Subject: Remote-controlled mower for banks, with a dozer blade

Hello,

We keep railway banks, flood dykes and footpaths, with our own crews, depots and repair vans. People still walk the steep parts with brush cutters, and we want them off the slope. Please design a radio-controlled tracked mower with a dozer blade at the front, so that it also earns its keep in winter. Across our regions we would take 400 a year.

It must work on slopes of 35 degrees in any direction, at 3 km/h. It should cut a strip at least 450 mm wide, at any height from 30 to 140 mm, set from the transmitter. The blade should be at least 750 mm wide, push with 1,000 N and lift 20 kg of snow or soil. Snow is cleared before dawn, so it needs lights.

It travels on a trailer with a bed of 1,500 by 1,050 mm, may weigh 180 kg, and has to pass under rails 650 mm above the ground. A shift lasts eight hours, far from any socket. At the depot, batteries are charged from our 24 V chargers, which have 5.5/2.1 mm plugs.

If the radio drops out or someone hits the emergency stop (EN ISO 13850), the machine must hold on the slope and the cutter must stand within 5 seconds.

Expect rain, mud, cut grass, hidden stones and now and then a kerb at full speed. Our fitters repair on the verge with hand tools, so whatever wears or gets hit must come off there.

The maker is an ordinary builder of ground-care machines: machining, painting, welding, presses, sheet and tube work in house, and the usual suppliers of mouldings, forgings, castings, extrusions, rubber, gears, electronics, engines and hydraulics.

Regards,
Fleet engineering

---

**What the bank and the trailer ask**

I plan on 160 kg, 20 of them for the dozer. Up a 35 degree bank the weight pulls back with 160 × 9.81 × sin 35° = 900 N, and rolling, at 8 % of the load on the ground, adds about 100 N. Across the bank the same 900 N pushes sideways on the lower track. For bumps I take 3 g.

Eight hours at a mean 2 kW is 16 kWh, or about 107 kg of lithium cells at 150 Wh/kg. That leaves 73 kg for the machine, so it carries a petrol engine.

**The cutter goes between the tracks**

A cutter ahead of the tracks could span them and leave no uncut strips. But from the tracks' front to the box's rear lip the machine is already 969 mm long, and a 550 mm circle in front makes 1,519 mm before any dozer. So the cutter sits between the tracks. The deck is 572 mm wide, the frame walls are 600 mm apart inside, and 150 mm tracks at 780 mm centres give 930 mm overall. The price is a cut of 546 mm from a 930 mm machine: passes must overlap.

**Engine on the deck, electricity to the tracks**

An engine fixed to the frame would need a belt that follows the deck's whole travel. I bolt it to the deck instead, with the cutter keyed to its shaft. The tracks then need a drive without a rigid link to the engine. Hydraulics would do it, but hoses would have to flex with the deck and leak on the verge. A 1,500 W flywheel generator and two 500 W geared motors need only cables.

Each motor gives 54 N m, 108 at peak. At the belt's 105 mm pitch radius, both tracks pull 2 × 54 / 0.105 = 1,029 N, just above the 1,003 N of the climb. Eleven teeth of 60 mm pitch at 76 rpm give 3.0 km/h. Holding on the bank takes 900 × 0.105 / 2 = 47 N m a side, or 1.2 N m at the motor's spring-applied brake before the 40:1 gearbox.

**Why the sprockets stand high**

Each motor reaches 140 mm inward from the wall's outer face. At roller height that would leave 330 mm between the two, less than the cutting circle. With the sprocket's axis 275 mm above the ground and the motor above that, the deck rises underneath. The belt becomes a triangle over two 160 mm end rollers and a 126 mm middle one. It wraps only about 71 degrees of the sprocket, some two teeth, so tension matters: the end axles slide 40 mm, pushed by studs.

The ductile iron sprocket drives through an 8 × 7 × 50 key. At peak its side carries 108 / 0.0125 = 8,640 N on 3 × 42 mm, 69 MPa.

**Lifting engine and deck level**

Vertical slides would pack with wet grass. Four bell cranks with 229 mm arms form a parallelogram instead; tie rods link front to rear and a cross tube links the sides. A 60 mm stroke turns them 44 degrees and moves the cut from 20 to 162 mm.

Deck and engine weigh about 40 kg. At the top the arms' lever is 224 mm and the rods' is 90 mm: 392 × 224 / 90 / 2 = 490 N per actuator, against 2,200 N. One would lift it, but the engine fills the middle, so one lies along each rail. Their screws lock themselves. Bronze bushes at both ends of each 24 mm hub take the deck's side load.

**Walls with the tracks hung outside**

The side walls are 5 mm S355 with a shelf folded out to the track beam. The 900 N side force at the ground bends the wall by 270 N m at 300 mm height. Through the gearbox notch about 500 mm of wall remains: 270,000 / (500 × 5² / 6) = 130 MPa, before the ribs help. A boxed front crossmember and a rear angle under the battery tray keep the walls upright. Most other frame pieces are S235.

**A low pivot for the blade**

With the edge on the ground, the rod's lever about the dozer's pivot is 142 mm. A pivot at the crossmember's underside, 300 mm up, would, with the same lever, turn a 1,000 N push into 2,110 N in the rod. At 120 mm it is 845 N. With 20 kg on the edge and the dozer's own weight it comes to about 1,500 N, and the actuator gives 3,500 N. The hangers therefore reach down to 98 mm above the ground, the lowest fixed steel between the tracks when the deck is up.

The mouldboard is 3 mm S355, rolled and ribbed, with a 5 mm wear strip of 450 HB steel on seven screws. There is no trip spring. I estimate 5,100 N in the rod when the blade meets a kerb at full speed; the actuator holds 6,000 N static, and the bumper that carries it has a 3 mm wall.

**Stones, and stopping**

Two hardened 42CrMo4 blades swing on bushes, so a stone folds them back instead of stopping the crankshaft. The deck's steel reaches 4 mm below the cutting plane, with rubber hems front and rear.

A spring closes the flywheel brake and earths the ignition unless a solenoid holds it off. A lost radio or a broken lead therefore stops the cutter. The stop button cuts all relay coils without software: contactor and actuators drop out and all three brakes close. There is no clutch; the cutter turns whenever the engine runs, even while the machine clears a footpath or climbs onto its trailer. It needs an electric clutch with a brake that closes without current; room under the deck is to be worked out, and each kilogram takes 6 N of the 26 N left on the climb.

**Power and leads**

Two 12 V, 12 Ah batteries give 24 V and sit on rubber mats, between foam pads, over the rear crossmember. Drivers, contactor and control board share a gasketed rear box with filtered fans and drains. The charging socket joins ahead of the isolator through a 3 A fuse, so the batteries charge with the key out. Cables leave the box through tight grommets, and those to the front follow the rails; those to the engine have a loop for the deck's travel.

**Making 400 a year**

That number carries no press tools. Plates are laser-cut and folded, located by tabs in slots, welded and painted. Rollers and sprockets are sand-cast with 3 degrees of draft in their hollows, then turned. Pins and sleeves are turned. Engine, gearmotors, actuators, belts, bearings and electrics are bought.

**Assembly and repair**

The frame is welded first, and its pivot bores are reamed afterwards. Rollers, gearmotors and sprockets follow, then box and batteries. The deck with its engine comes in from below and hangs on the cranks. Tracks, actuators, top plate, lamp pods, lamps, bumper and dozer finish it.

On the verge, each swinging blade comes off with one bolt. The dozer leaves on two pivot pins and its rod's pin. The bumper has four bolts. Four screws free the top plate over the batteries. A lamp pod welded to the frame would send the machine to the depot for one bent sheet, so each stands on a folded foot with three M5 screws, which a spanner reaches from behind.

**Against the brief**

- Trailer bed: met, 1,321 × 930 mm.
- Under 650 mm rails: met, 598 mm at the lamp pods, 551 mm at the antenna and, at the highest cut, the recoil grip; 638 mm with the transmitter parked on the box.
- 180 kg: 160 estimated, to be weighed.
- Cut: met, 546 mm wide and 20 to 162 mm high, set from the transmitter through the lift actuators' relays. The deck has no skids and does not float; at the lowest setting its steel is 16 mm above the tread tips and will scalp uneven ground. It needs skids, and play in the lift that lets them raise it over humps; both are to be worked out.
- 3 km/h: met on the level. Straight up the bank it takes 1,003 N of the rated 1,029 N, and 4 kg of clutch would use up the rest, so that is to be tested with the clutch fitted.
- 35 degrees: across the slope, tipping would need a centre of mass 455 / tan 35° = 650 mm up, higher than the machine. Nose-down balance, grip and the engine's oil supply are to be tested.
- Push of 1,000 N: with rolling it takes about 1,126 N, 9 % above the motors' rating and well below their 2,057 N peak. How long they bear it is to be tested. For steady pushing each gearmotor must be rated at 1,126 × 0.105 / 2 = 59 N m, which would also give the climb some margin. The push takes a grip of 1,000 / 1,570 = 0.64, to be tested on snow.
- Lift of 20 kg: met, about 1,500 N in the rod, push included, against 3,500 N.
- Blade width: met, 870 mm, but each track runs 30 mm wider than the cleared strip.
- Lights: met with the blade down, though it shades the ground close ahead. Fully raised, its top is at 491 mm, 175 mm in front of the lamps, and would shade them at 454 mm. They therefore sit higher: with their centres at 560 mm, light meets the ground 560 × 175 / (560 − 491) = 1,420 mm ahead.
- Eight-hour shift: refuelled on site; consumption to be tested.
- Charger: met in plug and voltage, with a 5.5/2.1 mm socket on the 24 V pair. Whether your chargers suit lead-acid batteries and stay below the 3 A fuse is still to be asked.
- Holding on the slope: the load alone takes 1.2 N m at each motor's brake, so each is ordered with twice that, 2.4 N m, as is usual for holding brakes; to be tested.
- Cutter stop in 5 s: about 2 s estimated with the flywheel brake; to be tested, also with the clutch's. The stop circuit is to be assessed to EN ISO 13850.
- Rain, mud, cut grass, thrown stones, kerb strikes, weld fatigue and how the tall lamp pods bear the engine's vibration: to be tested.
- Repair with hand tools: met for blades, wear strip, bumper, dozer and lamp pods; missed for the dozer's hangers, which are welded to the frame. They must be bolted on, with bolts and crossmember worked out for the kerb strike. A track change on the verge is to be tried.

The model that follows still lacks the clutch, the bolted hangers, the floating deck with its skids and the stronger gearmotors. I will not release it until all four are put right.

design.py (build123d, millimetres) builds the pieces and their assembly, and ends with product, the parts list, where each made piece names the folder of its shop programs. Its other words: bodies: what moves as one, the first standing still; joins: how the copies of a body hold; joints: a tree, each at 0 in the pose drawn; stops: copies that meet at the end of a range; loops: pins that close a linkage; couples: gears, screws, belts and cables; rolls: how it runs on the floor; cables: drawn only; order: each copy with the way it comes from, and how far; show: about six seconds of the product at work; along: threaded on before the wire is fixed; digs: goes into the ground; yearly: how many are made in a year; spec: the ratings, loads, sizes and flows of such a product; drives: what moves each axis; tools: tool points with their payload. Part 1 of 4:

FILE: design.py
"""Radio-controlled tracked slope mower with a dozer blade. +x is its left, -y its front."""

import math

from build123d import *


RIGHT, LEFT = SIDES = (-1, 1)
X, Y, Z = (1, 0, 0), (0, 1, 0), (0, 0, 1)
THIN, SHEET, PLATE, WALL, THICK = 2, 3, 4, 5, 6  # steel thicknesses; a fold's inside radius is one thickness unless it has a size of its own
EDGE, SLEEVE_EDGE = 0.8, 0.4  # chamfers on turned pieces
M10_BORE = 10.5  # close clearance
TAB_L, TAB_PLAY = 20, 0.2  # tabs and slots locate the pieces of a weldment, and are welded flush
NARROW_SLOT = 3.8  # for 3 mm tabs in the side plates, as narrow as the laser cuts them
CLEAR = {3: 3.4, 4: 4.5, 5: 5.5, 6: 6.6, 8: 9, 10: 11, 12: 13}  # clearance holes by thread


def polar(centre, radius, angle):
    return centre[0] + radius * math.cos(math.radians(angle)), centre[1] + radius * math.sin(math.radians(angle))


def plus(a, b):
    return tuple(u + v for u, v in zip(a, b))


def minus(a, b):
    return tuple(u - v for u, v in zip(a, b))


# Rubber track 150 x 60 x 34
TRACK_X, TRACK_W, LINKS = 390, 150, 34
BAND, CORD, TREAD = 14, 10, 13
RIB_W, RIB_H = 20, 5
HORN_GAP, HORN_W, HORN_H = 26, 17, 30
POCKET_L, POCKET_W, POCKET_DEPTH = 27, 24, 13.5
TREAD_TOP = [(19, -5), (40, -2), (65, -7), (65, 2), (48, 7), (46, 19), (34, 19), (32, 7), (19, 4)]
TREAD_FLANK = 8

# Rollers, on bearings 6204; places are (y, z)
END_R, MID_R = 80, 63
ROLLER_W, RIM_T, RIM_EDGE, WEB_T, HUB_R = 24, 7, 1.5, 6, 30
DRAFT, CAST_FILLET = 3, 3
BEARING_D, BEARING_OD, BEARING_W, BEARING_RING = 20, 47, 14, 28.6
BEARING_GAP, SEAT_D, SEAT_RIB_D = 4, 46.98, 41  # the seat is N7
HUB_W = 2 * BEARING_W + BEARING_GAP
AXLE_D, AXLE_COLLAR, AXLE_TAP = 20.01, 25, 22
AXLE_Z = TREAD + BAND + END_R
FRONT_AXLE, REAR_AXLE, MID_AXLE = (-304, AXLE_Z), (373, AXLE_Z), (28, TREAD + BAND + MID_R)
AXLES = (FRONT_AXLE, REAR_AXLE, MID_AXLE)

# Sprocket and gearmotor
SPROCKET = (220, 275)
TEETH, ROOT_R, TIP_R, TOOTH_ROOT, TOOTH_TIP = 11, 95, 107, 22, 10
SPROCKET_W, SPROCKET_WEB, RECESS_R = 22, 8, 78
SPROCKET_HUB_R, HUB_BACK, HUB_FRONT = 27, -50, 5
WINDOW_R, WINDOW_W, WINDOW_ARC, WINDOW_TURN = 52, 30, 50, 28
SHAFT_D, KEY_W, KEY_H, KEY_SEAT, KEYWAY_TO = 25, 8, 7, 4, 15.8  # key DIN 6885 A
KEY_L = 50
END_WASHER_D = 34
MOTOR_OFFSET, MOTOR_ANGLE, BELL_R, MOTOR_R = 85, 110, 62, 50
BELL_BACK, MOTOR_BACK, BRAKE_BACK = -20, -115, -140
GEAR_SCREW_R, GEAR_SCREW_ANGLES = 52, (75, 145, -145, -75)
MOTOR_AXIS = polar(SPROCKET, MOTOR_OFFSET, MOTOR_ANGLE)
GEAR_SCREWS = [polar(SPROCKET, GEAR_SCREW_R, MOTOR_ANGLE + a) for a in GEAR_SCREW_ANGLES]

# Track beams and tensioners
BEAM_W, BEAM_TOP, BEAM_BOTTOM, BEAM_END_R = 76, 146, 68, 34
BEAM_FRONT, BEAM_REAR = -345, 430
BEAM_INSIDE = BEAM_W - 2 * PLATE
ROLLER_PLAY = 0.2  # each side, to slide in between the folded cheeks; the axle screws close it
SPACER_L = (BEAM_INSIDE - HUB_W) / 2 - ROLLER_PLAY
AXLE_L = BEAM_INSIDE - 1
TENSION_TRAVEL, ROLLER_SLOT = 40, 30
TENSION_LUG_Y = (-160, 250)
TENSIONER_H, TENSIONER_BACK, TENSIONER_LEG, TENSIONER_OUT = 30, 16, 30, 32
STUD_OUT, FRONT_STUD_L, REAR_STUD_L = 20, 155, 135

# Frame
FRAME_X, RAIL_Z, RAIL_IN = 305, 372, 268
FRAME_IN = FRAME_X - WALL
FRAME_FRONT, FRAME_REAR, NOSE_Z, SHELF_Z = -408, 367, 300, 125
SHELF_W, SHELF_R = TRACK_X - BEAM_W / 2 - FRAME_X, 2 * WALL
WAIST_Y, SHELF_FRONT, SHELF_REAR, KNEE_Z = -200, -265, 300, 215
TAIL_Z, NOTCH_R = 360, BELL_R + 0.3  # the notch pilots the gearmotor's bell
GUSSET_Y, GUSSET_H, GUSSET_R, RIB_TAB_Z = -120, 93, 110, 180
FRAME_RIB_Y, FRAME_RIB_H, FRAME_RIB_TOP = (105, 287), 186, 20  # before and behind the gearbox
CROSS_TOP, CROSS_DEPTH, NUT_WINDOW, DRAIN_D = RAIL_Z - WALL, 52, 30, 8
REAR_CROSS_H, REAR_CROSS_W, REAR_TAB_Z = 40, 32, 299
CROSS_TAB_Z, HANGER_TAB_Y = (NOSE_Z + CROSS_TOP) / 2, 32
TRAY_Z, TRAY_FRONT, TRAY_LIP, TRAY_LIP_W, TRAY_END_Y, TRAY_TOP, TRAY_TAB_Y = 315, 257.5, 40, 324, 275, 370, 325
CLIP_AT, CLIP_D, CLIP_W, CLIP_T, CLIP_RISE = (-182, 326), 10, 12, 1, 15  # a P-clip for the cables
BUMPER_H, BUMPER_T, BUMPER_R, BUMPER_Z = 40, 20, 80, 342
BUMPER_WALL = 3  # the tube carries the dozer's actuator
BUMPER_X, BUMPER_END_Y = 445, -308
BUMPER_BOLT_X = (-200, -160, 160, 200)  # inboard of the cranks' pivot nuts, so that a socket reaches them from behind
CRUSH_D = 16  # sleeves that keep the bolts from crushing the tube
BUMPER_Y = FRAME_FRONT - BUMPER_T / 2

# Deck lift: four bell cranks in a parallelogram
FRONT_PIVOT, REAR_PIVOT = (-296, 335), (14, 335)
PIVOTS = (FRONT_PIVOT, REAR_PIVOT)
ARM_END, ARM_KNEE, ARM_R, BOSS_R, CRANK_END_R = (207, -98), (139, -88), 14, 18, 21
CRANK_RISE, MOTOR_ROOM = 13, 10  # the cranks' turn at the highest cut, and the rear ones' room under the track motors there
LEVER_PIN, LEVER_TOP, CHEEK_FOOT = (30, 85), (0, 120), (0, 64)
CRANK_X, CHEEK_X = 259, 296
CROSS_TUBE_D, CROSS_TUBE_WALL, CROSS_TUBE_L, TUBE_PLAY = 25, 2.5, 600, 0.4
BUSH_D, BUSH_OD, BUSH_FLANGE, BUSH_FLANGE_T = 18, 22, 28, 2
CRANK_HUB_D, CRANK_HUB_L = 28, 24  # a bush at each end takes the deck's side load on a slope
END_PLAY, RUN_PLAY = 0.2, 0.1
SHIM_T = 2  # four shims of 0.5 under each clevis pin's head and beside each push arm; as many go in as the welded fork leaves room for
FLOAT = 1  # each side of a bush, for the width of the weldments
CRANK_HUB_IN = CRANK_X + THICK / 2 - CRANK_HUB_L
SLEEVE_L = CRANK_HUB_L + 2 * (BUSH_FLANGE_T + FLOAT)
SLEEVE_IN = CRANK_HUB_IN - BUSH_FLANGE_T - FLOAT
SLEEVE_OUT = SLEEVE_IN + SLEEVE_L
PIVOT_BOSS_D, PIVOT_BOSS_L, PIVOT_SPIGOT, PIVOT_BORE = 25, FRAME_IN - SLEEVE_OUT, 22, 12.5
DECK_LUG_X = SLEEVE_OUT + THICK / 2
EAR_X, EAR_R, EAR_W = RAIL_IN + THICK, 20, 56
DECK_PINS = [plus(p, ARM_END) for p in PIVOTS]
LEVER_PINS = [plus(p, LEVER_PIN) for p in PIVOTS]
BALL_W, ROD_END_L, ROD_END_TAP, TIE_L = 14, 43, 22, 260  # rod end ISO 12240-4, M10
TIE_X = CRANK_X - THICK / 2 - 2 - BALL_W / 2
LEVER_GRIP = SHIM_T + CHEEK_X + THICK / 2 - TIE_X + BALL_W / 2

# Linear actuators
ACTUATOR_X, ACTUATOR_PIN = 283, (-35, 405)
EYE_D, EYE_R, EYE_W, EYE_GAP = 10, 11, 19, 20
PIN_D = 9.9
CLOSED_L, STROKE, ROD_D, ROD_L = 192, 60, 20, 125
DOZER_LONGER = 15  # the dozer's actuator has so much more stroke, barrel and rod
ACTUATOR_LUG_X, ACTUATOR_LUG_FOOT = [s * (EYE_GAP + PLATE) / 2 for s in SIDES], 10
CASE_FROM, CASE_TO, BARREL_TO, CAN_TO, CAN_OFFSET, CAN_R = 16, 46, 167, 149, 44, 22
CAN_BOLTS, CAN_BOLT_DEPTH = [(s * 15, CAN_OFFSET) for s in SIDES], 8  # the motor's M4 tie bolts
CASE_SEAM, CAN_SEAMS, SEAM_W = 28, (54, 138), 0.6
EYE_SPACER_D, EYE_SPACER_L = 16, ACTUATOR_X - EYE_GAP / 2 - CRANK_X - THICK / 2 - 0.5

# Deck and cutter
DECK_Z, DECK_X, SKIRT_Z = 213, 286, 108  # the steel reaches below the cutting plane all round
DECK_BROW, DECK_NOSE, NOSE_TOP = 321, 368, 140  # from the cutter's axis; the rear is like the front
CURTAIN_W, CURTAIN_BOLT_Z, HEM_Z, STRIP_H = 560, 122, 98, 20
CURTAIN_X = [75 * (k - 3.5) for k in range(8)]
ENGINE_BOLT_R, ENGINE_BOLT_ANGLES, ENGINE_PILOT, RING_D = 101.5, (90, 210, 330), 60, 232
ENGINE_BOLTS = [polar((0, 0), ENGINE_BOLT_R, a) for a in ENGINE_BOLT_ANGLES]
LOOM_AT, LOOM_W, LOOM_LIP, LOOM_H, LOOM_HOLE_Z = (10, 180), 62, 16, 100, 66
CUT_D, CUT_Z = 550, 112  # the actuators' stroke sets it from 20 to 162
KNIFE_R, KNIFE_W, KNIFE_PLAY, EDGE_FROM, EDGE_ANGLE = 165, 50, 0.5, 58, 30
KNIFE_DROP, JOGGLE_FROM, JOGGLE_ANGLE = 12, 28, 25  # the edge runs below the pivot's bolt
WING_FROM, WING_W, WING_ANGLE, KNIFE_BEND = 68, 24, 25, 10
WING_ROOT = (KNIFE_W / 2 - 7, 0)
KNIFE_REACH = CUT_D / 2 - KNIFE_R  # no corner lies further from the pivot, so a blade stays inside the cutting circle however it swings
KNIFE_L, WING_TO = (math.floor(math.sqrt(KNIFE_REACH ** 2 - y ** 2)) for y in (KNIFE_W / 2, polar(WING_ROOT, WING_W, WING_ANGLE)[0]))
KNIFE_BUSH_D, KNIFE_BUSH_FLANGE, KNIFE_BUSH_T, KNIFE_SPIGOT, KNIFE_SPIGOT_L = 22, 34, 3, 16, 5
CARRIER_Z = CUT_Z + KNIFE_DROP + PLATE + KNIFE_PLAY
CUTTER_HUB_Z = CARRIER_Z + THICK
CUTTER_HUB_D, CUTTER_HUB_L, CUTTER_FLANGE_D, CUTTER_FLANGE_T, CARRIER_SCREW_R = 42, 60, 78, 10, 30

# Engine, from its mounting face
CASE_R, SHROUD_Z, SHROUD_TOP, SHROUD_R, SHROUD_NOSE = 88, 130, 205, 120, -262
FAN_FOOT_R, FAN_TOP_R, FAN_H = 104, 80, 50
STARTER = (-118, 20)
BRAKE_AT, BRAKE_ARC, BRAKE_GAP, SHOE_T, SHOE_H = 136, 18, 0.5, 4.5, 36
SOLENOID_R, SOLENOID_Z, SOLENOID_L = 15, 76, 40
SOLENOID = polar((0, 0), CASE_R + SOLENOID_R + 2, BRAKE_AT)

# Dozer
BLADE_W, BLADE_CENTRE, BLADE_R = 870, (-918, 390), 315
BLADE_FROM, BLADE_TO, BLADE_FOOT, BLADE_HEAD, BLADE_FLANGE, BLADE_CORNER = -50, 12, 44, 22, 27, 112
BLADE_BEND = 2 * SHEET
WEAR_W, WEAR_T, WEAR_LAND, WEAR_BOLT_AT = 58, 5, 1, 20
WEAR_BOLT_X = [126 * k for k in range(-3, 4)]
DOZER_PIVOT = (-450, 120)  # low, so that the actuator takes less than the push on the edge
PUSH_X, PUSH_TUBE, PUSH_TUBE_D, PUSH_TUBE_WALL = 170, (-588, 168), 32, 3
PUSH_TUBE_L, DOZER_PIN_D = 2 * PUSH_X + THICK, BUSH_D - RUN_PLAY
RIB_X = [s * x for s in SIDES for x in (PUSH_X + SHIM_T + (THICK + PLATE) / 2, 350)]
RIB_BOLTS = [polar(BLADE_CENTRE, BLADE_R + 32, a) for a in (-21, -33)]
DOZER_TOP_PIN, DOZER_ROD_PIN = (-470, 390), (-575, 200)
HANGER_IN = PUSH_X - THICK / 2 - BUSH_FLANGE_T - FLOAT
HANGER_OUT = PUSH_X + THICK / 2 + FLOAT
HANGER_X = [s * x for s in SIDES for x in (HANGER_IN - THICK / 2, HANGER_OUT + THICK / 2)]
HANGER_CORNER = minus((FRAME_FRONT, NOSE_Z), DOZER_PIVOT)
HANGER_ROUNDS = [((0, 0), 22), (plus(HANGER_CORNER, (CROSS_DEPTH - 10, 0)), 6), (plus(HANGER_CORNER, (-18, 12)), 6)]
HANGER_WEB_W, HANGER_WEB_L = 16, 150
DOZER_GRIP, EYE_GRIP = SHIM_T + HANGER_OUT - HANGER_IN + 2 * THICK, SHIM_T + EYE_GAP + 2 * PLATE

# Top plate, rear box and lid
TOP_Z, TOP_X, TOP_FRONT, TOP_LIP, TOP_CORNER = 462, 298, 40, 15, 65
BAY_X, BAY_Y = 175, 190
POST_X, POST_W, POST_Y, POST_FOOT, POST_SCREW_Y = 283, 18, 44, 34, 21
LEDGE_X, LEDGE_W, LEDGE_L, TOP_SCREW_Y = 200, 30, 32, 345
BOX_X, BOX_FLOOR, BOX_TOP, BOX_BROW, BOX_REAR, BOX_SLOPE = 301, 305, 466, 454, 522, 48
BOX_LIP_Z, LID_SCREW, HINGE_AT = 360, (0, 336), 30
LID_DROP, LID_SKIRT, SKIRT_GAP = 6, 12, 3  # the lid lies under the box's edge like a shingle, and its skirts lap the box's ends
LID_TONGUE, GASKET_W, GASKET_T = 10, 8, 6  # foam, squeezed by a third
GRIP_X, GRIP_Z, GRIP_OUT, GRIP_GAP = 210, 350, 36, 60
HINGE_X, HINGE_W, HINGE_LEAF, HINGE_T, HINGE_R, LID_OPEN = 190, 44, 24, 4, 5, 100
HINGE_HOLES, HINGE_HOLE_AT = (-13, 13), 16
STOP_X, STOP_AT, PANEL_HOLE = 70, 36, 22.5  # 22 mm pilot devices
FAN_AT, FAN_SIZE, FAN_T, FAN_PITCH, FILTER_T = (435, 382), 80, 15, 71.5, 3
VENT_RADII, VENT_W = (13, 23, 33), 5.5
BOX_BOLT_X, BOX_BOLT_Z = (-270, -215, 215, 270), 354
SIDE_GROMMET_X, INNER_GROMMET_X, GROMMET_Z, GROMMET_HOLE, GROMMET_BORE = 252, 185, 402, 38, 32
SIDE_PORTS = {"motor": (-8, 4, 10), "lift": (2, 11, 6), "lamps": (11, 3, 4), "feed": (4, -8, 6)}  # one tight hole for each cable: outward, up and diameter
ENGINE_PORTS = {"starter": (0, -9, 7), "earth": (-5, 8, 7), "brake": (10, -2, 4), "ignition": (7, 8, 4)}
BATTERY_PORTS = {"plus": (0, 0, 7)}

# Lamp pods
POD_Y, POD_TOP, POD_DEPTH, POD_TAB = -392, 598, 45, 34
POD_OUT, POD_HIP_Z, POD_FOOT_OUT, POD_FOOT_IN, POD_TOP_IN = 297, 570, 250, 105, 168
POD_FOOT_L, POD_SCREW_X, POD_SCREW_Y = 30, (130, 183, 236), 18
POD_SLOTS, POD_SLOT_H, POD_SLOT_PITCH, POD_SLOT_TOP = 8, 8.5, 11.5, 581
LAMP_X, LAMP_Z, LAMP_D, LAMP_L, LAMP_SCREW_UP = (206, 258), 560, 50, 36, 16  # high enough to shine over the raised blade

# Electrics; places on the tray and the box floor are (x, y)
BATTERY, TERMINAL_X, TERMINAL_Y = (151, 98, 95), 55, -32
BATTERY_GAP, DIVIDER_H, DIVIDER_L = 20, 12, 80  # room for the fingers between the batteries
BATTERY_X, BATTERY_Y = (BATTERY[0] + BATTERY_GAP) / 2, FRAME_REAR - SHEET - BATTERY[1] / 2
PAD_L, PAD_W, PAD_T, PAD_GAP = 70, 28, 6, 4  # foam; the strap squeezes its pads by a third, the tray's lip only by 0.5, so a battery lifts out
STRAP_W, STRAP_Y, STRAP_FOOT, STRAP_SCREW_X = 30, 318, 25, 183
STRAP_X, STRAP_H = BATTERY_GAP / 2 + BATTERY[0] + PAD_GAP, SHEET + BATTERY[2] + PAD_GAP
TRAY_UNITS = {"Fuse holder": (235, 303), "Regulator": (-235, 303)}
BOX_UNITS = {"Contactor": (50, 440), "Starter solenoid": (-30, 440), "Earth bar": (-130, 450), "Receiver": (-85, 410), "Board fuse": (100, 420), "Charge fuse": (156, 455)}
BOX_DRAINS = [(s * 160, 380) for s in SIDES] + [(s * 160, 505) for s in SIDES]
DRIVER_X, DRIVER_Y, STUD_H = 220, 462, 10
CASED = {  # size, pitch of the two foot screws, and terminals along the centre line
    "Fuse holder": ((36, 70, 24), 50, (-22, 22)),
    "Board fuse": ((20, 50, 22), 36, (-14, 14)),
    "Charge fuse": ((20, 50, 22), 36, (-14, 14)),
    "Regulator": ((70, 66, 28), 50, (-22, 0, 22)),
    "Contactor": ((50, 70, 52), 56, (-12, 12)),
    "Starter solenoid": ((44, 68, 48), 56, (-11, 11)),
    "Earth bar": ((20, 64, 14), 30, (-22, 0, 22)),
    "Receiver": ((28, 44, 14), 30, ()),
    "Motor driver": ((100, 96, 42), 70, (-38, -18, 8, 30)),
}
ISOLATOR_X, ISOLATOR_STUDS, SOCKET_X, PANEL_Z = 120, 12, 65, 327
ANTENNA_X, ANTENNA_AT, ANTENNA_FOOT, ANTENNA_L = 25, 13, 14, 85  # upright on the slope, above the steel
BOARD_L, BOARD_W, BOARD_T, BOARD_Z, STANDOFF_L = 220, 84, 1.6, 400, 8
BOARD_HOLES = [(x, y) for x in (-105, 0, 105) for y in (-37, 37)]
PLUGS = {  # on the board, seen from the rear
    "left lift": (-92, 32), "dozer": (-77, 32), "left lamps": (-58, 32), "stop": (-30, 32), "starter": (16, 32), "right lamps": (56, 32), "brake": (73, 34), "right lift": (90, 32),
    "left fan": (-102, 10), "left driver": (-104, -5), "right fan": (100, 10), "right driver": (89, -12),
    "supply": (-84, -34), "contactor": (-20, -33), "receiver": (85, -33),
}
SUPPLY_PITCH = 7.2  # XT60, minus first
PEGGED, PEG_AT, PEG_D = ("left lift", "right lift", "dozer", "starter"), (-1.5, 3.4), 1.45  # the locating peg of a shrouded JST VH header
RADIO_AT, RADIO_W, RADIO_H, RADIO_T = (-2, 392), 166, 165, 46
SWITCH_PANEL = (50, 141)
STICK_X, STICK_Z, STICK_D, SCREEN_Z = 52, 100, 56, 30

# Standard fasteners by thread
HEX_HEAD = {4: (7, 2.8), 5: (8, 3.5), 6: (10, 4), 8: (13, 5.3), 10: (16, 6.4), 12: (18, 7.5)}
BUTTON_HEAD = {3: (5.7, 1.65), 4: (7.6, 2.2), 5: (9.5, 2.75), 6: (10.5, 3.3), 8: (14, 4.4)}
LOCK_NUT = {4: (3.2, 5), 5: (4.7, 6.2), 6: (5.2, 7), 8: (6.8, 9.2), 10: (8.4, 11.4), 12: (10.8, 14.4)}
WASHER = {6: (6.4, 12, 1.6), 8: (8.4, 16, 1.6), 10: (10.5, 20, 2), 12: (13, 24, 2.5)}
CLINCH = {4: (5.4, 7.9, 2), 6: (8.7, 11, 4)}
E_CLIP = {8: (16, 1), 12: (23, 1.3)}
STANDOFF_D = 4.2
UP = (Align.CENTER, Align.CENTER, Align.MIN)
DOWN = (Align.CENTER, Align.CENTER, Align.MAX)


def folded(t, points, r=None):
    """Section of a folded sheet: points are the mould line of one face, and the metal lies to their left."""
    r, p = r or t, [Vector(*q) for q in points]
    ways = [(b - a).normalized() for a, b in zip(p, p[1:])]
    lefts = [Vector(-w.Y, w.X) for w in ways]
    edges = [Edge.make_line(p[0], p[0] + lefts[0] * t), Edge.make_line(p[-1], p[-1] + lefts[-1] * t)]
    for depth in (0, t):
        at = p[0] + lefts[0] * depth
        for k in range(1, len(p) - 1):
            turn = math.atan2(ways[k - 1].cross(ways[k]).Z, ways[k - 1].dot(ways[k]))
            back = (r + t if turn > 0 else r) * math.tan(abs(turn) / 2)
            start, end = p[k] - ways[k - 1] * back + lefts[k - 1] * depth, p[k] + ways[k] * back + lefts[k] * depth
            edges += [Edge.make_line(at, start), Edge.make_tangent_arc(start, ways[k - 1], end)]
            at = end
        edges.append(Edge.make_line(at, p[-1] + lefts[-1] * depth))
    return Face(Wire(edges))


def belt_runs(circles):
    """Straight runs round circles ((u, v), r) listed anticlockwise: start, end and the angle of the outward normal."""
    runs = []
    for (a, ra), (b, rb) in zip(circles, circles[1:] + circles[:1]):
        normal = math.degrees(math.atan2(b[1] - a[1], b[0] - a[0]) - math.acos((ra - rb) / math.dist(a, b)))
        runs.append((polar(a, ra, normal), polar(b, rb, normal), normal))
    return runs


def wrapped(*circles):
    """The face that a taut band round circles, listed anticlockwise, encloses."""
    runs, edges = belt_runs(circles), []
    for (centre, r), before, run in zip(circles, runs[-1:] + runs, runs):
        middle = polar(centre, r, before[2] + (run[2] - before[2]) % 360 / 2)
        edges += [Edge.make_three_point_arc(before[1], middle, run[0]), Edge.make_line(run[0], run[1])]
    return Face(Wire(edges))


def outline(*corners):
    """A polygon's face; a third number rounds that corner."""
    face = Face(Wire.make_polygon([c[:2] for c in corners]))
    for c in corners:
        if len(c) > 2:
            face = face.fillet_2d(c[2], [face.vertices().sort_by_distance((*c[:2], 0))[0]])
    return face if face.normal_at().Z > 0 else -face


def slot(t):
    """Width and length of the slot for a tab in metal t thick."""
    return t + TAB_PLAY, TAB_L + TAB_PLAY


def front_plane(y=0):
    """Sketch plane with x across and z up; it extrudes toward the front."""
    return Plane.XZ.offset(-y)


def at(place, axis, x_dir=None):
    return Location(Plane(origin=place, x_dir=x_dir, z_dir=axis))


def across(side, x, yz, way=1):
    """A place on one side of the machine, with its z pointing outward (way -1: inward)."""
    return at((side * x, *yz), (side * way, 0, 0), Y)


# ---------------------------------------------------------------- frame

def side_plate(side):
    """Side wall, with the beam's shelf folded out at its foot."""
    notch_front, notch_rear = MOTOR_AXIS[0] - NOTCH_R, MOTOR_AXIS[0] + NOTCH_R
    foot = SHELF_Z + WALL + SHELF_R
    with BuildPart() as plate:
        with BuildSketch(Plane.YZ):
            add(outline((FRAME_FRONT, CROSS_TOP), (FRAME_FRONT, NOSE_Z, 6), (WAIST_Y, NOSE_Z, 30), (WAIST_Y, KNEE_Z, 30), (SHELF_FRONT, KNEE_Z, 30), (SHELF_FRONT, foot),
                        (SHELF_REAR, foot), (SHELF_REAR, foot + 40, 30), (FRAME_REAR, NOSE_Z, 30), (FRAME_REAR, TAIL_Z, 4), (notch_rear, TAIL_Z), (notch_rear, MOTOR_AXIS[1]),
                        (notch_front, MOTOR_AXIS[1]), (notch_front, CROSS_TOP)))
            with Locations(MOTOR_AXIS):
                Circle(NOTCH_R, mode=Mode.SUBTRACT)
            with Locations(*PIVOTS):
                Circle((PIVOT_SPIGOT + TAB_PLAY) / 2, mode=Mode.SUBTRACT)
            with Locations(*GEAR_SCREWS):
                Circle(CLEAR[8] / 2, mode=Mode.SUBTRACT)
            with Locations(CLIP_AT):
                Circle(CLEAR[5] / 2, mode=Mode.SUBTRACT)
            with Locations((FRAME_FRONT + PLATE / 2, CROSS_TAB_Z), (FRAME_RIB_Y[1], REAR_TAB_Z), *[(y, RIB_TAB_Z) for y in (GUSSET_Y, *FRAME_RIB_Y)]):
                Rectangle(*slot(PLATE), mode=Mode.SUBTRACT)
            with Locations((FRAME_FRONT + CROSS_DEPTH + SHEET / 2, CROSS_TAB_Z), Pos(TRAY_TAB_Y, TRAY_Z + SHEET / 2) * Rot(Z=90)):
                Rectangle(NARROW_SLOT, TAB_L + TAB_PLAY, mode=Mode.SUBTRACT)
        extrude(amount=WALL)
        with BuildSketch(front_plane(SHELF_REAR)):
            add(folded(WALL, [(-SHELF_W, SHELF_Z), (WALL, SHELF_Z), (WALL, foot + 1)], SHELF_R))
        extrude(amount=SHELF_REAR - SHELF_FRONT)
        if side == LEFT:
            mirror(about=Plane.YZ, mode=Mode.REPLACE)
    return plate.part


def make_rail():
    """Caps a side plate; x = 0 is its outer edge."""
    with BuildPart() as rail:
        with BuildSketch():
            add(outline((0, FRAME_FRONT), (0, MOTOR_AXIS[0] - NOTCH_R), (RAIL_IN - FRAME_X, MOTOR_AXIS[0] - NOTCH_R, 6), (RAIL_IN - FRAME_X, FRAME_FRONT)))
            with Locations((POST_X - FRAME_X, POST_SCREW_Y)):
                Circle(2.5, mode=Mode.SUBTRACT)  # M5
            with Locations(*[(x - FRAME_X, ACTUATOR_PIN[0] + ACTUATOR_LUG_FOOT) for x in (RAIL_IN, *[ACTUATOR_X + x for x in ACTUATOR_LUG_X])]):
                Rectangle(*slot(PLATE), mode=Mode.SUBTRACT)  # the inner slot is open to the edge
        extrude(amount=WALL / 2, both=True)
    return rail.part


def make_right_side_plate():
    return side_plate(RIGHT)


def make_left_side_plate():
    return side_plate(LEFT)


def make_track_beam():
    """The welding jig holds it by its axle holes."""
    half, shoulder = BEAM_W / 2, BEAM_TOP - 2 * PLATE
    with BuildPart() as beam:
        with BuildSketch(front_plane(REAR_AXLE[0])):
            add(folded(PLATE, [(half, shoulder - PLATE), (half, BEAM_TOP), (-half, BEAM_TOP), (-half, shoulder - PLATE)]))
        extrude(amount=REAR_AXLE[0] - FRONT_AXLE[0])
        with BuildSketch(Plane.YZ.offset(-half), Plane.YZ.offset(half - PLATE)):
            with Locations(((BEAM_FRONT + BEAM_REAR) / 2, BEAM_BOTTOM + BEAM_END_R)):
                SlotOverall(BEAM_REAR - BEAM_FRONT, 2 * BEAM_END_R)
            with Locations(FRONT_AXLE, REAR_AXLE):
                SlotCenterToCenter(TENSION_TRAVEL, CLEAR[10], mode=Mode.SUBTRACT)
            with Locations(MID_AXLE):
                Circle(CLEAR[10] / 2, mode=Mode.SUBTRACT)
            with Locations(*[(y, AXLE_Z) for y in TENSION_LUG_Y]):
                Rectangle(*slot(THICK), mode=Mode.SUBTRACT)
        extrude(amount=PLATE)
        with BuildSketch(Plane.XY.offset(BEAM_TOP)):
            with Locations((0, FRONT_AXLE[0]), (0, REAR_AXLE[0])):
                SlotOverall(2 * END_R + TENSION_TRAVEL + 10, ROLLER_SLOT, rotation=90)
            with Locations((0, MID_AXLE[0])):
                SlotOverall(2 * MID_R + 30, ROLLER_SLOT, rotation=90)
        extrude(amount=-PLATE, mode=Mode.SUBTRACT)
    return beam.part


def brace(high, top, hollow=0):
    """Stands on the shelf, between the side plate and the beam; hollow is the radius of its free edge."""
    toe, head = (SHELF_W, BEAM_TOP - SHELF_Z), (top, high)
    with BuildPart() as gusset:
        with BuildSketch(Plane.XZ):
            with BuildLine():
                Polyline(head, (0, high), (0, SHELF_R), (SHELF_R, 0), (SHELF_W, 0), toe)
                if hollow:
                    RadiusArc(toe, head, hollow)
                else:
                    Line(toe, head)
            make_face()
            with Locations((0, RIB_TAB_Z - SHELF_Z - WALL)):
                Rectangle(2 * WALL, TAB_L)
        extrude(amount=PLATE / 2, both=True)
    return gusset.part


def make_gusset():
    return brace(GUSSET_H, 8, GUSSET_R)


def make_frame_rib():
    return brace(FRAME_RIB_H, FRAME_RIB_TOP)


def make_front_crossmember():
    """Channel that its back plate closes to a box; its top flange tucks under the rails."""
    with BuildPart() as member:
        with BuildSketch(Plane.YZ):
            add(folded(PLATE, [(CROSS_DEPTH, CROSS_TOP), (0, CROSS_TOP), (0, NOSE_Z), (CROSS_DEPTH, NOSE_Z)]))
        extrude(amount=FRAME_IN, both=True)
        with Locations((0, PLATE / 2, CROSS_TAB_Z)):
            Box(2 * FRAME_X, PLATE, TAB_L)
        with Locations(*[(x, HANGER_TAB_Y, NOSE_Z) for x in HANGER_X]):
            Box(*slot(THICK), 2 * PLATE, mode=Mode.SUBTRACT)
        with Locations(*[at((x, 0, BUMPER_Z), Y) for x in BUMPER_BOLT_X]):
            Hole(CLEAR[10] / 2, PLATE)
        with Locations(*[(s * (FRAME_IN - 20), CROSS_DEPTH / 2, NOSE_Z) for s in SIDES]):
            Hole(DRAIN_D / 2, PLATE)
        with Locations(*[(s * x, POD_Y + POD_SCREW_Y - FRAME_FRONT, CROSS_TOP) for s in SIDES for x in POD_SCREW_X]):
            Hole(2.5, PLATE)  # M5
    return member.part


def make_crossmember_back():
    """A socket reaches the bumper's nuts through its windows"""
    low, high, (inner, outer) = NOSE_Z + 1, CROSS_TOP - 1, BUMPER_BOLT_X[2:]
    with BuildPart() as plate:
        with BuildSketch(Plane.XZ):
            add(outline((-FRAME_IN, low), (FRAME_IN, low), (FRAME_IN, high), (-FRAME_IN, high)))
            with Locations((0, CROSS_TAB_Z)):
                Rectangle(2 * FRAME_X, TAB_L)
            with Locations(*[(s * (inner + outer) / 2, BUMPER_Z) for s in SIDES]):
                SlotCenterToCenter(outer - inner, NUT_WINDOW, mode=Mode.SUBTRACT)
        extrude(amount=-SHEET)
    return plate.part


def make_rear_crossmember():
    """Angle under the tray; with the rear ribs it keeps the tracks from spreading"""
    with BuildPart() as member:
        with BuildSketch(Plane.YZ):
            add(folded(PLATE, [(0, 0), (0, -REAR_CROSS_H), (REAR_CROSS_W, -REAR_CROSS_H)]))
        extrude(amount=FRAME_IN, both=True)
        with Locations((0, PLATE / 2, REAR_TAB_Z - TRAY_Z)):
            Box(2 * FRAME_X, PLATE, TAB_L)
    return member.part


def make_pivot_ear():
    """Hangs a pivot boss from the rail"""
    top = CROSS_TOP - FRONT_PIVOT[1]
    with BuildPart() as ear:
        with BuildSketch(Plane.YZ):
            add(wrapped(((0, 0), EAR_R), ((0, top + 5), EAR_W / 2)))
            with Locations((0, top)):
                Rectangle(2 * EAR_W, EAR_W, align=(Align.CENTER, Align.MIN), mode=Mode.SUBTRACT)
            Circle((PIVOT_BOSS_D + TUBE_PLAY) / 2, mode=Mode.SUBTRACT)
        extrude(amount=THICK / 2, both=True)
    return ear.part


def unit_screws(units):
    return [(x, y + s * CASED[name][1] / 2) for name, (x, y) in units.items() for s in SIDES]


def make_battery_tray():
    """Carries the batteries and the box"""
    with BuildPart() as tray:
        with BuildSketch(Plane.YZ):
            add(folded(SHEET, [(TRAY_END_Y - 5, TRAY_Z), (FRAME_REAR, TRAY_Z), (FRAME_REAR, TRAY_TOP)]))
        extrude(amount=FRAME_IN, both=True)
        with BuildSketch(Plane.YZ):
            add(folded(SHEET, [(TRAY_FRONT, TRAY_Z + TRAY_LIP), (TRAY_FRONT, TRAY_Z), (TRAY_END_Y, TRAY_Z)]))
        extrude(amount=TRAY_LIP_W / 2, both=True)
        with Locations((0, TRAY_TAB_Y, TRAY_Z)):
            Box(2 * FRAME_X, TAB_L, SHEET, align=UP)
        with Locations(*[at((x, FRAME_REAR, BOX_BOLT_Z), Y) for x in BOX_BOLT_X]):
            Hole(CLEAR[8] / 2, SHEET)
        with Locations(*[(*p, TRAY_Z) for p in unit_screws(TRAY_UNITS)]):
            Hole(CLEAR[5] / 2, SHEET)
        with Locations(*[(s * STRAP_SCREW_X, STRAP_Y, TRAY_Z) for s in SIDES]):
            Hole(CLINCH[6][0] / 2, SHEET)
    return tray.part


def make_battery_divider():
    """The strap's side pads press both batteries against it"""
    half = BATTERY_GAP / 2
    with BuildPart() as divider:
        with BuildSketch(Plane.XZ):
            add(folded(THIN, [(-half, DIVIDER_H), (-half, 0), (half, 0), (half, DIVIDER_H)]))
        extrude(amount=DIVIDER_L / 2, both=True)
    return divider.part


def make_tension_lug():
    with BuildPart() as lug:
        with BuildSketch():
            add(outline((0, -TENSIONER_H / 2), (TENSIONER_OUT + 2, -TENSIONER_H / 2, 12), (TENSIONER_OUT + 2, TENSIONER_H / 2, 12), (0, TENSIONER_H / 2)))
            Rectangle(2 * PLATE, TAB_L)
            with Locations((STUD_OUT, 0)):
                Circle(CLEAR[10] / 2, mode=Mode.SUBTRACT)
        extrude(amount=THICK / 2, both=True)
    return lug.part


def make_tensioner():
    """Angle on the axle's screw; x runs toward the lug."""
    with BuildPart() as angle:
        with BuildSketch(Plane.XZ):
            add(folded(WALL, [(-TENSIONER_BACK, 0), (TENSIONER_LEG, 0), (TENSIONER_LEG, TENSIONER_OUT)]))
        extrude(amount=TENSIONER_H / 2, both=True)
        fillet(angle.edges().filter_by(Axis.Z).group_by(Axis.X)[0], 8)
        fillet(angle.edges().filter_by(Axis.X).group_by(Axis.Z)[-1], 4)
        Hole(CLEAR[10] / 2, WALL)
        with Locations(at((TENSIONER_LEG, 0, STUD_OUT), X)):
            Hole(5, WALL)  # M10
    return angle.part


def make_actuator_lug():
    foot = RAIL_Z - ACTUATOR_PIN[1]
    with BuildPart() as lug:
        with BuildSketch(Plane.YZ):
            add(wrapped(((0, 0), 13), ((ACTUATOR_LUG_FOOT, foot - 4), 22)))
            with Locations((ACTUATOR_LUG_FOOT, foot)):
                Rectangle(80, 40, align=(Align.CENTER, Align.MAX), mode=Mode.SUBTRACT)
                Rectangle(TAB_L, 2 * WALL)
            Circle((EYE_D + 0.2) / 2, mode=Mode.SUBTRACT)
        extrude(amount=PLATE / 2, both=True)
    return lug.part


def make_dozer_hanger():
    """Hooks round the crossmember's lower corner; all four are reamed in line once welded"""
    corner = HANGER_CORNER
    with BuildPart() as hanger:
        with BuildSketch(Plane.YZ):
            add(wrapped(*HANGER_ROUNDS))
            add(outline(corner, plus(corner, (0, 18)), plus(corner, (-18, 18)), plus(corner, (-18, 0))))
            with Locations(corner):
                Rectangle(60, 60, align=Align.MIN, mode=Mode.SUBTRACT)
            with Locations(plus(corner, (HANGER_TAB_Y, 0))):
                Rectangle(TAB_L, 2 * PLATE)
            Circle(BUSH_D / 2, mode=Mode.SUBTRACT)
        extrude(amount=THICK / 2, both=True)
    return hanger.part


def make_hanger_web():
    """Joins the rear edges of two hangers to a channel, against the blade's side loads"""
    return slab(HANGER_WEB_W, HANGER_WEB_L, PLATE, 2)


def make_bumper():
    """Rectangular tube 40 x 20, swept back in front of both tracks."""
    back = BUMPER_END_Y - BUMPER_Y
    with BuildPart() as bumper:
        with BuildLine() as path:
            FilletPolyline((-BUMPER_X, back), (-BUMPER_X, 0), (BUMPER_X, 0), (BUMPER_X, back), radius=BUMPER_R)
        with BuildSketch(front_plane(back)):
            with Locations((-BUMPER_X, 0)):
                RectangleRounded(BUMPER_T, BUMPER_H, 2 * BUMPER_WALL)
                RectangleRounded(BUMPER_T - 2 * BUMPER_WALL, BUMPER_H - 2 * BUMPER_WALL, BUMPER_WALL, mode=Mode.SUBTRACT)
        sweep(path=path.wire())
        with Locations(*[at((x, 0, 0), Y) for x in BUMPER_BOLT_X]):
            Hole(CLEAR[10] / 2, BUMPER_T)
        with Locations(*[at((x, -BUMPER_T / 2, 0), (0, -1, 0)) for x in BUMPER_BOLT_X]):
            Hole((CRUSH_D + 0.5) / 2, BUMPER_WALL + 1)
    return bumper.part


def make_crush_sleeve():
    return sleeve(CRUSH_D, M10_BORE, BUMPER_T - BUMPER_WALL)


def make_bumper_lug():
    """Carries the dozer actuator's top eye"""
    corner = minus((BUMPER_Y - BUMPER_T / 2, BUMPER_Z + BUMPER_H / 2), DOZER_TOP_PIN)
    with BuildPart() as lug:
        with BuildSketch(Plane.YZ):
            Circle(13)
            add(outline((0, -13), (16, -13, 15), (corner[0] - 8, corner[1] - 32, 6), (corner[0] + 16, corner[1] - 32), (corner[0] + 16, corner[1] + 10, 6), polar((0, 0), 13, 69)))
            with Locations(corner):
                Rectangle(40, 40, align=(Align.MIN, Align.MAX), mode=Mode.SUBTRACT)
            Circle((EYE_D + 0.2) / 2, mode=Mode.SUBTRACT)
        extrude(amount=PLATE / 2, both=True)
    return lug.part


# ---------------------------------------------------------------- running gear

def wheel_dish(hub_r, rim_r, web, rim, hub):
    """Half section of the drafted hollow on one face of a cast wheel, from the web's face up past rim and hub."""
    lean, top = math.tan(math.radians(DRAFT)), max(rim, hub) + 5
    return outline((hub_r - lean * (top - web), top), (hub_r, web, CAST_FILLET), (rim_r, web, CAST_FILLET), (rim_r + lean * (top - web), top))


def roller_casting(radius, stock=0):
    """Rim, web and solid hub, with stock on the faces that are turned."""
    half, lean = ROLLER_W / 2 + stock, stock * 0.2
    with BuildPart() as wheel:
        with BuildSketch(Plane.XZ):
            add(outline((0, 0), (radius + stock + lean, 0), (radius + stock, half), (HUB_R, half), (HUB_R, HUB_W / 2 + stock), (0, HUB_W / 2 + stock)))
            add(wheel_dish(HUB_R, radius - RIM_T, WEB_T / 2, ROLLER_W / 2, HUB_W / 2), mode=Mode.SUBTRACT)
            mirror(about=Plane.XZ)
        revolve(axis=Axis.Z)
    return wheel.part


def roller(radius):
    with BuildPart() as wheel:
        add(roller_casting(radius))
        chamfer(wheel.edges().filter_by(GeomType.CIRCLE).group_by(SortBy.RADIUS)[-1], RIM_EDGE)
        with BuildSketch(Plane.XZ):
            Polygon((0, 0), (SEAT_RIB_D / 2, 0), (SEAT_RIB_D / 2, BEARING_GAP / 2), (SEAT_D / 2, BEARING_GAP / 2), (SEAT_D / 2, HUB_W / 2 - EDGE),
                    (SEAT_D / 2 + EDGE, HUB_W / 2), (0, HUB_W / 2), align=None)
            mirror(about=Plane.XZ)
        revolve(axis=Axis.Z, mode=Mode.SUBTRACT)
    return wheel.part


def make_end_roller():
    return roller(END_R)


def make_middle_roller():
    return roller(MID_R)


def make_roller_axle():
    """Fixed axle; its collar stands between the bearings' inner rings"""
    half = AXLE_L / 2
    with BuildPart() as axle:
        Cylinder(AXLE_D / 2, 2 * half)
        chamfer(axle.edges().filter_by(GeomType.CIRCLE), EDGE)
        Cylinder(AXLE_COLLAR / 2, BEARING_GAP)
        with Locations((0, 0, half), at((0, 0, -half), (0, 0, -1))):
            Cylinder(5, AXLE_TAP, align=DOWN, mode=Mode.SUBTRACT)  # M10
            Cylinder(8.5 / 2, AXLE_TAP + 4, align=DOWN, mode=Mode.SUBTRACT)
    return axle.part


def sleeve(outside, bore, length):
    with BuildPart() as part:
        Cylinder(outside / 2, length, align=UP)
        chamfer(part.edges().filter_by(GeomType.CIRCLE), SLEEVE_EDGE)
        Hole(bore / 2)
    return part.part


def make_roller_spacer():
    return sleeve(AXLE_COLLAR + 2, 20.25, SPACER_L)


def sprocket_casting(stock=0):
    """The sprocket before its bore, with stock on the hub's faces; drafted both ways from its middle plane."""
    root = math.degrees(math.asin(TOOTH_ROOT / 2 / ROOT_R))
    tip = math.degrees(math.asin(TOOTH_TIP / 2 / TIP_R))
    with BuildPart() as wheel:
        with BuildSketch():
            with BuildLine():
                for a in (360 * k / TEETH for k in range(TEETH)):
                    Polyline(polar((0, 0), ROOT_R, a - root), polar((0, 0), TIP_R, a - tip), polar((0, 0), TIP_R, a + tip), polar((0, 0), ROOT_R, a + root))
                    CenterArc((0, 0), ROOT_R, a + root, 360 / TEETH - 2 * root)
            rim = make_face()
            fillet(rim.vertices(), CAST_FILLET)
        extrude(amount=SPROCKET_W / 2, taper=DRAFT / 2)
        mirror(about=Plane.XY)
        Cylinder(SPROCKET_HUB_R, stock - HUB_BACK, align=DOWN)
        with BuildSketch(Plane.XZ):
            add(wheel_dish(SPROCKET_HUB_R, RECESS_R, SPROCKET_WEB / 2, SPROCKET_W / 2, -HUB_BACK))
            mirror(about=Plane.XZ, mode=Mode.REPLACE)
            lean = SPROCKET_W * math.tan(math.radians(DRAFT))
            add(outline((0, HUB_FRONT + stock), (SPROCKET_HUB_R - 7 - stock, HUB_FRONT + stock), (SPROCKET_HUB_R - 7 + HUB_FRONT - SPROCKET_WEB / 2, SPROCKET_WEB / 2), (RECESS_R, SPROCKET_WEB / 2, CAST_FILLET),
                        (RECESS_R + lean, SPROCKET_WEB / 2 + SPROCKET_W), (0, SPROCKET_WEB / 2 + SPROCKET_W)))
        revolve(axis=Axis.Z, mode=Mode.SUBTRACT)
        for way in SIDES:
            for turn in (WINDOW_TURN + 120 * k for k in range(3)):
                for z, w in ((0, WINDOW_W), (way * SPROCKET_WEB, WINDOW_W + 2 * SPROCKET_WEB * math.tan(math.radians(DRAFT)))):
                    with BuildSketch(Plane.XY.offset(z)):
                        SlotArc(Edge.make_circle(WINDOW_R, start_angle=turn - WINDOW_ARC / 2, end_angle=turn + WINDOW_ARC / 2), w)
                loft(ruled=True, mode=Mode.SUBTRACT)
    return wheel.part


def make_sprocket():
    with BuildPart() as wheel:
        add(sprocket_casting())
        with Locations(at((0, 0, HUB_BACK), (0, 0, -1))):
            CounterSinkHole(SHAFT_D / 2, SHAFT_D / 2 + EDGE, counter_sink_angle=90)
        Box(KEYWAY_TO, KEY_W, -3 * HUB_BACK, align=(Align.MIN, Align.CENTER, Align.CENTER), mode=Mode.SUBTRACT)
    return wheel.part


def ring(outside, bore, length):
    with BuildPart() as part:
        Cylinder(outside / 2, length, align=UP)
        Hole(bore / 2)
    return part.part


def make_shaft_washer():
    return ring(END_WASHER_D, CLEAR[8], THICK)


def track_wheels(out):
    return (FRONT_AXLE, END_R + out), (REAR_AXLE, END_R + out), (SPROCKET, ROOT_R + out)


def track_link(k):
    """Plane on the band's inner face at link k, counted from a sprocket tooth: x across, z outward."""
    wheels = track_wheels(CORD)
    runs, legs = belt_runs(wheels), []
    for (centre, r), before, run in zip(wheels, runs[-1:] + runs, runs):
        legs += [(math.radians((run[2] - before[2]) % 360) * r, centre, r, before[2]), (math.dist(*run[:2]), run[0], None, run[2])]
    length = sum(leg[0] for leg in legs)
    tooth = -90 + 360 * (TEETH // 2) / TEETH
    s = (sum(leg[0] for leg in legs[:4]) + math.radians((tooth - legs[4][3]) % 360) * (ROOT_R + CORD) + k * length / LINKS) % length
    for size, point, r, normal in legs:
        if s <= size:
            normal += math.degrees(s / r) if r else 0
            place = polar(point, r, normal) if r else polar(point, s, normal + 90)
            return Plane(origin=(0, *polar(place, -CORD, normal)), x_dir=X, z_dir=(0, *polar((0, 0), 1, normal)))
        s -= size


def make_track():
    """Endless rubber track with two staggered rows of T lugs and two rows of guide horns; the lugs' flanks are flat"""
    with BuildPart() as lug:
        with BuildSketch(Plane.XY.offset(BAND + TREAD)):
            add(outline(*TREAD_TOP))
        with BuildSketch(Plane.XY.offset(BAND - 4)):
            add(outline(*TREAD_TOP))
            offset(amount=TREAD_FLANK, kind=Kind.INTERSECTION)
        loft(ruled=True)
    with BuildPart() as horns:
        for s in SIDES:
            for z, w, length in ((3, HORN_W, 30), (-HORN_H, HORN_W - 8, 11)):
                with BuildSketch(Plane.XY.offset(z)):
                    with Locations((s * (HORN_GAP + w) / 2, 0)):
                        Rectangle(w, length)
            loft(ruled=True)
    with BuildPart() as track:
        for out, width in ((BAND, TRACK_W), (BAND + RIB_H, RIB_W)):
            with BuildSketch(Plane.YZ):
                add(wrapped(*track_wheels(out)))
                add(wrapped(*track_wheels(0)), mode=Mode.SUBTRACT)
            extrude(amount=width / 2, both=True)
        with Locations(*[track_link(k) for k in range(LINKS)], *[track_link(k + 0.5).location * Rot(Z=180) for k in range(LINKS)]):
            add(lug.part)
        with Locations(*[track_link(k + 0.5) for k in range(LINKS)]):
            add(horns.part)
        with Locations(*[track_link(k).offset(POCKET_DEPTH) for k in range(LINKS)]):
            Box(POCKET_W, POCKET_L, POCKET_DEPTH + 2, align=DOWN, mode=Mode.SUBTRACT)
        with BuildSketch(Plane.YZ):
            add(wrapped(*track_wheels(BAND + TREAD)))
        extrude(amount=TRACK_W, both=True, mode=Mode.INTERSECT)
    return track.part


SHOULDER = TRACK_X - FRAME_X + HUB_BACK
SHAFT_END = TRACK_X - FRAME_X + HUB_FRONT - 2


def make_gearbox():
    """z runs outward from the mounting face, x toward the motor."""
    with BuildPart() as case:
        with BuildSketch():
            add(wrapped(((0, 0), BELL_R), ((MOTOR_OFFSET, 0), BELL_R)))
        extrude(amount=6)
        with BuildSketch():
            add(wrapped(((0, 0), BELL_R), ((66, 0), 24)))
        extrude(amount=32)
        fillet(case.edges().group_by(Axis.Z)[-1], 6)
        Cylinder(28, SHOULDER - 2, align=UP)
        with Locations((MOTOR_OFFSET, 0)):
            Cylinder(BELL_R, -BELL_BACK, align=DOWN)
        with Locations((MOTOR_OFFSET, 0, 6)):
            with PolarLocations(BELL_R - 9, 3, -60, 180):
                Hole(4, 3)
        with Locations((0, 0, 8)):
            Cylinder(15.05, SHOULDER, align=UP, mode=Mode.SUBTRACT)
        with Locations(*[polar((0, 0), GEAR_SCREW_R, a) for a in GEAR_SCREW_ANGLES]):
            Cylinder(4, 16, align=UP, mode=Mode.SUBTRACT)
    return case.part


def make_track_motor():
    """Brushless motor with its spring-applied brake on the tail."""
    with BuildPart() as motor:
        with Locations((MOTOR_OFFSET, 0, BELL_BACK)):
            Cylinder(MOTOR_R, BELL_BACK - MOTOR_BACK, align=DOWN)
            fillet(motor.edges().group_by(Axis.Z)[0], 5)
            Cylinder(MOTOR_R - 10, BELL_BACK - BRAKE_BACK, align=DOWN)
            fillet(motor.edges().group_by(Axis.Z)[0], 5)
        with Locations((MOTOR_OFFSET + MOTOR_R, 0, -60)):
            Box(24, 30, 34)
    return motor.part


def keyed_shaft(shoulder, end, root, tap):
    """A 25 mm shaft end with its keyseat and end thread, from a 30 mm journal that starts at root."""
    with BuildPart() as shaft:
        with Locations((0, 0, root)):
            Cylinder(15, shoulder - root, align=UP)
            Cylinder(SHAFT_D / 2 - 0.01, end - root, align=UP)
        chamfer(shaft.edges().group_by(Axis.Z)[-1], 1)
        with BuildSketch(Plane.YZ.offset(SHAFT_D / 2 - KEY_SEAT)):
            with Locations((0, (shoulder + end) / 2)):
                SlotOverall(KEY_L, KEY_W, rotation=90)
        extrude(amount=KEY_H, mode=Mode.SUBTRACT)
        with Locations((0, 0, end)):
            Hole(tap / 2, 3 * tap)
    return shaft.part


def make_output_shaft():
    return keyed_shaft(SHOULDER, SHAFT_END, 8.1, 8)


def make_key():
    with BuildPart() as key:
        with BuildSketch(Plane.YZ):
            SlotOverall(KEY_L, KEY_W, rotation=90)
        extrude(amount=KEY_H)
    return key.part

# ---------------------------------------------------------------- deck lift

def crank(front):
    """Bell crank; its arm is cranked to pass under the track motor."""
    with BuildPart() as part:
        with BuildSketch(Plane.YZ) as blank:
            add(wrapped(((0, 0), CRANK_END_R), (ARM_KNEE, ARM_R)))
            add(wrapped((ARM_KNEE, ARM_R), (ARM_END, CRANK_END_R)))
            add(wrapped(((0, 0), CRANK_END_R), (LEVER_PIN, 15), *([(LEVER_TOP, BOSS_R)] if front else [])))
            fillet([blank.vertices().sort_by_distance((22, 10, 0))[0]], 20)
            with Locations((0, 0), ARM_END):
                Circle((CRANK_HUB_D + TAB_PLAY) / 2, mode=Mode.SUBTRACT)
            with Locations(LEVER_PIN):
                Circle((EYE_D + 0.2) / 2, mode=Mode.SUBTRACT)
            if front:
                with Locations(LEVER_TOP):
                    Circle((CROSS_TUBE_D + TUBE_PLAY) / 2, mode=Mode.SUBTRACT)
            else:
                with Locations(Vector(minus(MOTOR_AXIS, REAR_PIVOT)).rotate(Axis.Z, -CRANK_RISE)):
                    Circle(MOTOR_R + MOTOR_ROOM, mode=Mode.SUBTRACT)
        extrude(amount=THICK / 2, both=True)
    return part.part


def make_front_crank():
    return crank(True)


def make_rear_crank():
    return crank(False)


def make_crank_hub():
    """Welded into a crank, flush outside, then reamed for its two bushes"""
    return sleeve(CRANK_HUB_D, BUSH_OD, CRANK_HUB_L)


def make_lever_cheek():
    """Outer half of the fork for the actuator's rod."""
    with BuildPart() as cheek:
        with BuildSketch(Plane.YZ):
            add(wrapped((CHEEK_FOOT, ARM_R), (LEVER_PIN, 15), (LEVER_TOP, BOSS_R)))
            with Locations(LEVER_PIN):
                Circle((EYE_D + 0.2) / 2, mode=Mode.SUBTRACT)
            with Locations(LEVER_TOP):
                Circle((CROSS_TUBE_D + TUBE_PLAY) / 2, mode=Mode.SUBTRACT)
        extrude(amount=THICK / 2, both=True)
    return cheek.part


def make_lever_bridge():
    with BuildPart() as bridge:
        Box(CHEEK_X - CRANK_X - THICK, 22, PLATE)
    return bridge.part


def tube(outside, wall, length):
    with BuildPart() as part:
        with BuildSketch(Plane.YZ):
            Circle(outside / 2)
            Circle(outside / 2 - wall, mode=Mode.SUBTRACT)
        extrude(amount=length / 2, both=True)
    return part.part


def make_cross_tube():
    return tube(CROSS_TUBE_D, CROSS_TUBE_WALL, CROSS_TUBE_L)


def make_pivot_boss():
    """Its spigot goes through the side plate; the bore is reamed in line once welded"""
    with BuildPart() as boss:
        Cylinder(PIVOT_BOSS_D / 2, PIVOT_BOSS_L, align=UP)
        Cylinder(PIVOT_SPIGOT / 2, PIVOT_BOSS_L + WALL, align=UP)
        chamfer(boss.edges().group_by(Axis.Z)[0] + boss.edges().group_by(Axis.Z)[-1], SLEEVE_EDGE)
        Hole(PIVOT_BORE / 2)
    return boss.part


def make_pivot_sleeve():
    """Clamped by its bolt at 35 N m; the bush turns on it"""
    return sleeve(BUSH_D - RUN_PLAY, PIVOT_BORE, SLEEVE_L)


def make_eye_spacer():
    return sleeve(EYE_SPACER_D, M10_BORE, EYE_SPACER_L)


def pin_sizes(d, grip, groove):
    """Head's diameter and height, shank's length, and the diameter, place and width of the groove for a DIN 6799 clip."""
    clip = E_CLIP[groove][1]
    return round(d) + 5, 3, grip + END_PLAY + clip + 3, groove, grip + END_PLAY, clip + 0.1


def clevis_pin(d, grip, groove):
    """Headed pin; the shank points to -z."""
    head, head_t, shank, _, groove_at, groove_w = pin_sizes(d, grip, groove)
    with BuildPart() as pin:
        Cylinder(head / 2, head_t, align=UP)
        Cylinder(d / 2, shank, align=DOWN)
        chamfer(pin.edges().group_by(Axis.Z)[0] + pin.edges().group_by(Axis.Z)[-1], EDGE)
        with BuildSketch(Plane.XY.offset(-groove_at)):
            Circle(d)
            Circle(groove / 2, mode=Mode.SUBTRACT)
        extrude(amount=-groove_w, mode=Mode.SUBTRACT)
    return pin.part


def make_eye_pin():
    return clevis_pin(PIN_D, EYE_GRIP, 8)


def make_lever_pin():
    return clevis_pin(PIN_D, LEVER_GRIP, 8)


def make_dozer_pin():
    return clevis_pin(DOZER_PIN_D, DOZER_GRIP, 12)


def make_bush():
    """Flanged bronze bush; the flange stands on z = 0."""
    with BuildPart() as bush:
        Cylinder(BUSH_FLANGE / 2, BUSH_FLANGE_T, align=UP)
        Cylinder(BUSH_OD / 2 + 0.02, THICK, align=DOWN)
        chamfer(bush.edges().group_by(Axis.Z)[0], 0.5)
        Hole(BUSH_D / 2)
    return bush.part


def make_rod_end():
    """The bore lies along z, the shank along x."""
    with BuildPart() as end:
        Cylinder(14, 10.5)
        with BuildSketch(Plane.YZ.offset(11)):
            Circle(5.2)
        with BuildSketch(Plane.YZ.offset(20)):
            Circle(7.5)
        loft()
        with Locations(at((ROD_END_L, 0, 0), X)):
            Cylinder(7.5, ROD_END_L - 20, align=DOWN)
        with BuildSketch(Plane.YZ.offset(ROD_END_L)):
            RegularPolygon(8, 6, major_radius=False)
        extrude(amount=-7)
        with Locations(at((ROD_END_L, 0, 0), X)):
            Hole(5, ROD_END_TAP)
        Sphere(9.55, mode=Mode.SUBTRACT)
    return end.part


def make_rod_end_ball():
    with BuildPart() as ball:
        Sphere(9.5)
        Box(30, 30, BALL_W, mode=Mode.INTERSECT)
        Hole(5.02)
    return ball.part


def actuator_case(longer):
    """The rear eye is the origin, with its bore along x; the rod runs along z and the motor lies toward +y."""
    middle, length = (0, CAN_OFFSET / 2 + 1), CAN_OFFSET + 2 * CAN_R - 2
    with BuildPart() as case:
        with BuildSketch(Plane.XY.offset(CASE_FROM)):
            with Locations(middle):
                RectangleRounded(2 * CAN_R, length, 14)
        extrude(amount=CASE_TO - CASE_FROM)
        fillet(case.edges().group_by(Axis.Z)[0], 3)
        with BuildSketch(Plane.XY.offset(CASE_SEAM)):
            with Locations(middle):
                Rectangle(length, 2 * length)
                RectangleRounded(2 * (CAN_R - SEAM_W), length - 2 * SEAM_W, 14 - SEAM_W, mode=Mode.SUBTRACT)
        extrude(amount=SEAM_W, mode=Mode.SUBTRACT)  # the gear cover's seam
        with Locations((*middle, CASE_FROM)):
            with GridLocations(28, 26, 2, 2):
                Cylinder(3, 1.5, align=DOWN)  # and its screws
        with BuildSketch(Plane.XY.offset(CASE_TO)):
            RectangleRounded(34, 36, 9)
        extrude(amount=BARREL_TO + longer - CASE_TO - 9)
        with BuildSketch(Plane.XY.offset(CASE_TO), Plane.XY.offset(BARREL_TO + longer - 9)):
            RectangleRounded(36, 38, 10)
        extrude(amount=9)  # the barrel's collar and end cap
        with BuildSketch(Plane.YZ):
            Circle(EYE_R)
            Rectangle(2 * EYE_R, CASE_FROM, align=(Align.CENTER, Align.MIN))
            Circle(EYE_D / 2 + 0.05, mode=Mode.SUBTRACT)
        extrude(amount=EYE_W / 2, both=True)
        with Locations((0, CAN_OFFSET + 8, CASE_FROM)):
            Cylinder(6, 7, align=DOWN)  # cable gland
        with Locations(*[(*p, CASE_TO) for p in CAN_BOLTS]):
            Hole(2, CAN_BOLT_DEPTH + 3)
        with Locations((0, 0, CLOSED_L - ROD_L)):
            Cylinder(ROD_D / 2 + 0.05, ROD_L + longer, align=UP, mode=Mode.SUBTRACT)
    return case.part


def make_actuator_case():
    return actuator_case(0)


def make_dozer_actuator_case():
    return actuator_case(DOZER_LONGER)


def make_actuator_motor():
    with BuildPart() as can:
        with Locations((0, CAN_OFFSET, CASE_TO)):
            Cylinder(CAN_R, CAN_TO - CASE_TO - 4, align=UP)
            fillet(can.edges().group_by(Axis.Z)[-1], 2)
            Cylinder(7, CAN_TO - CASE_TO, align=UP)
        with BuildSketch(*[Plane.XY.offset(z) for z in CAN_SEAMS]):
            with Locations((0, CAN_OFFSET)):
                Circle(CAN_R + 1)
                Circle(CAN_R - SEAM_W, mode=Mode.SUBTRACT)
        extrude(amount=SEAM_W, mode=Mode.SUBTRACT)  # the seams of its end shields
        with Locations(*[(*p, CAN_TO - 4) for p in CAN_BOLTS]):
            Cylinder(2.5, 1.5, align=UP)
        with Locations(*[(*p, CASE_TO) for p in CAN_BOLTS]):
            Cylinder(2, CAN_BOLT_DEPTH, align=DOWN)
    return can.part
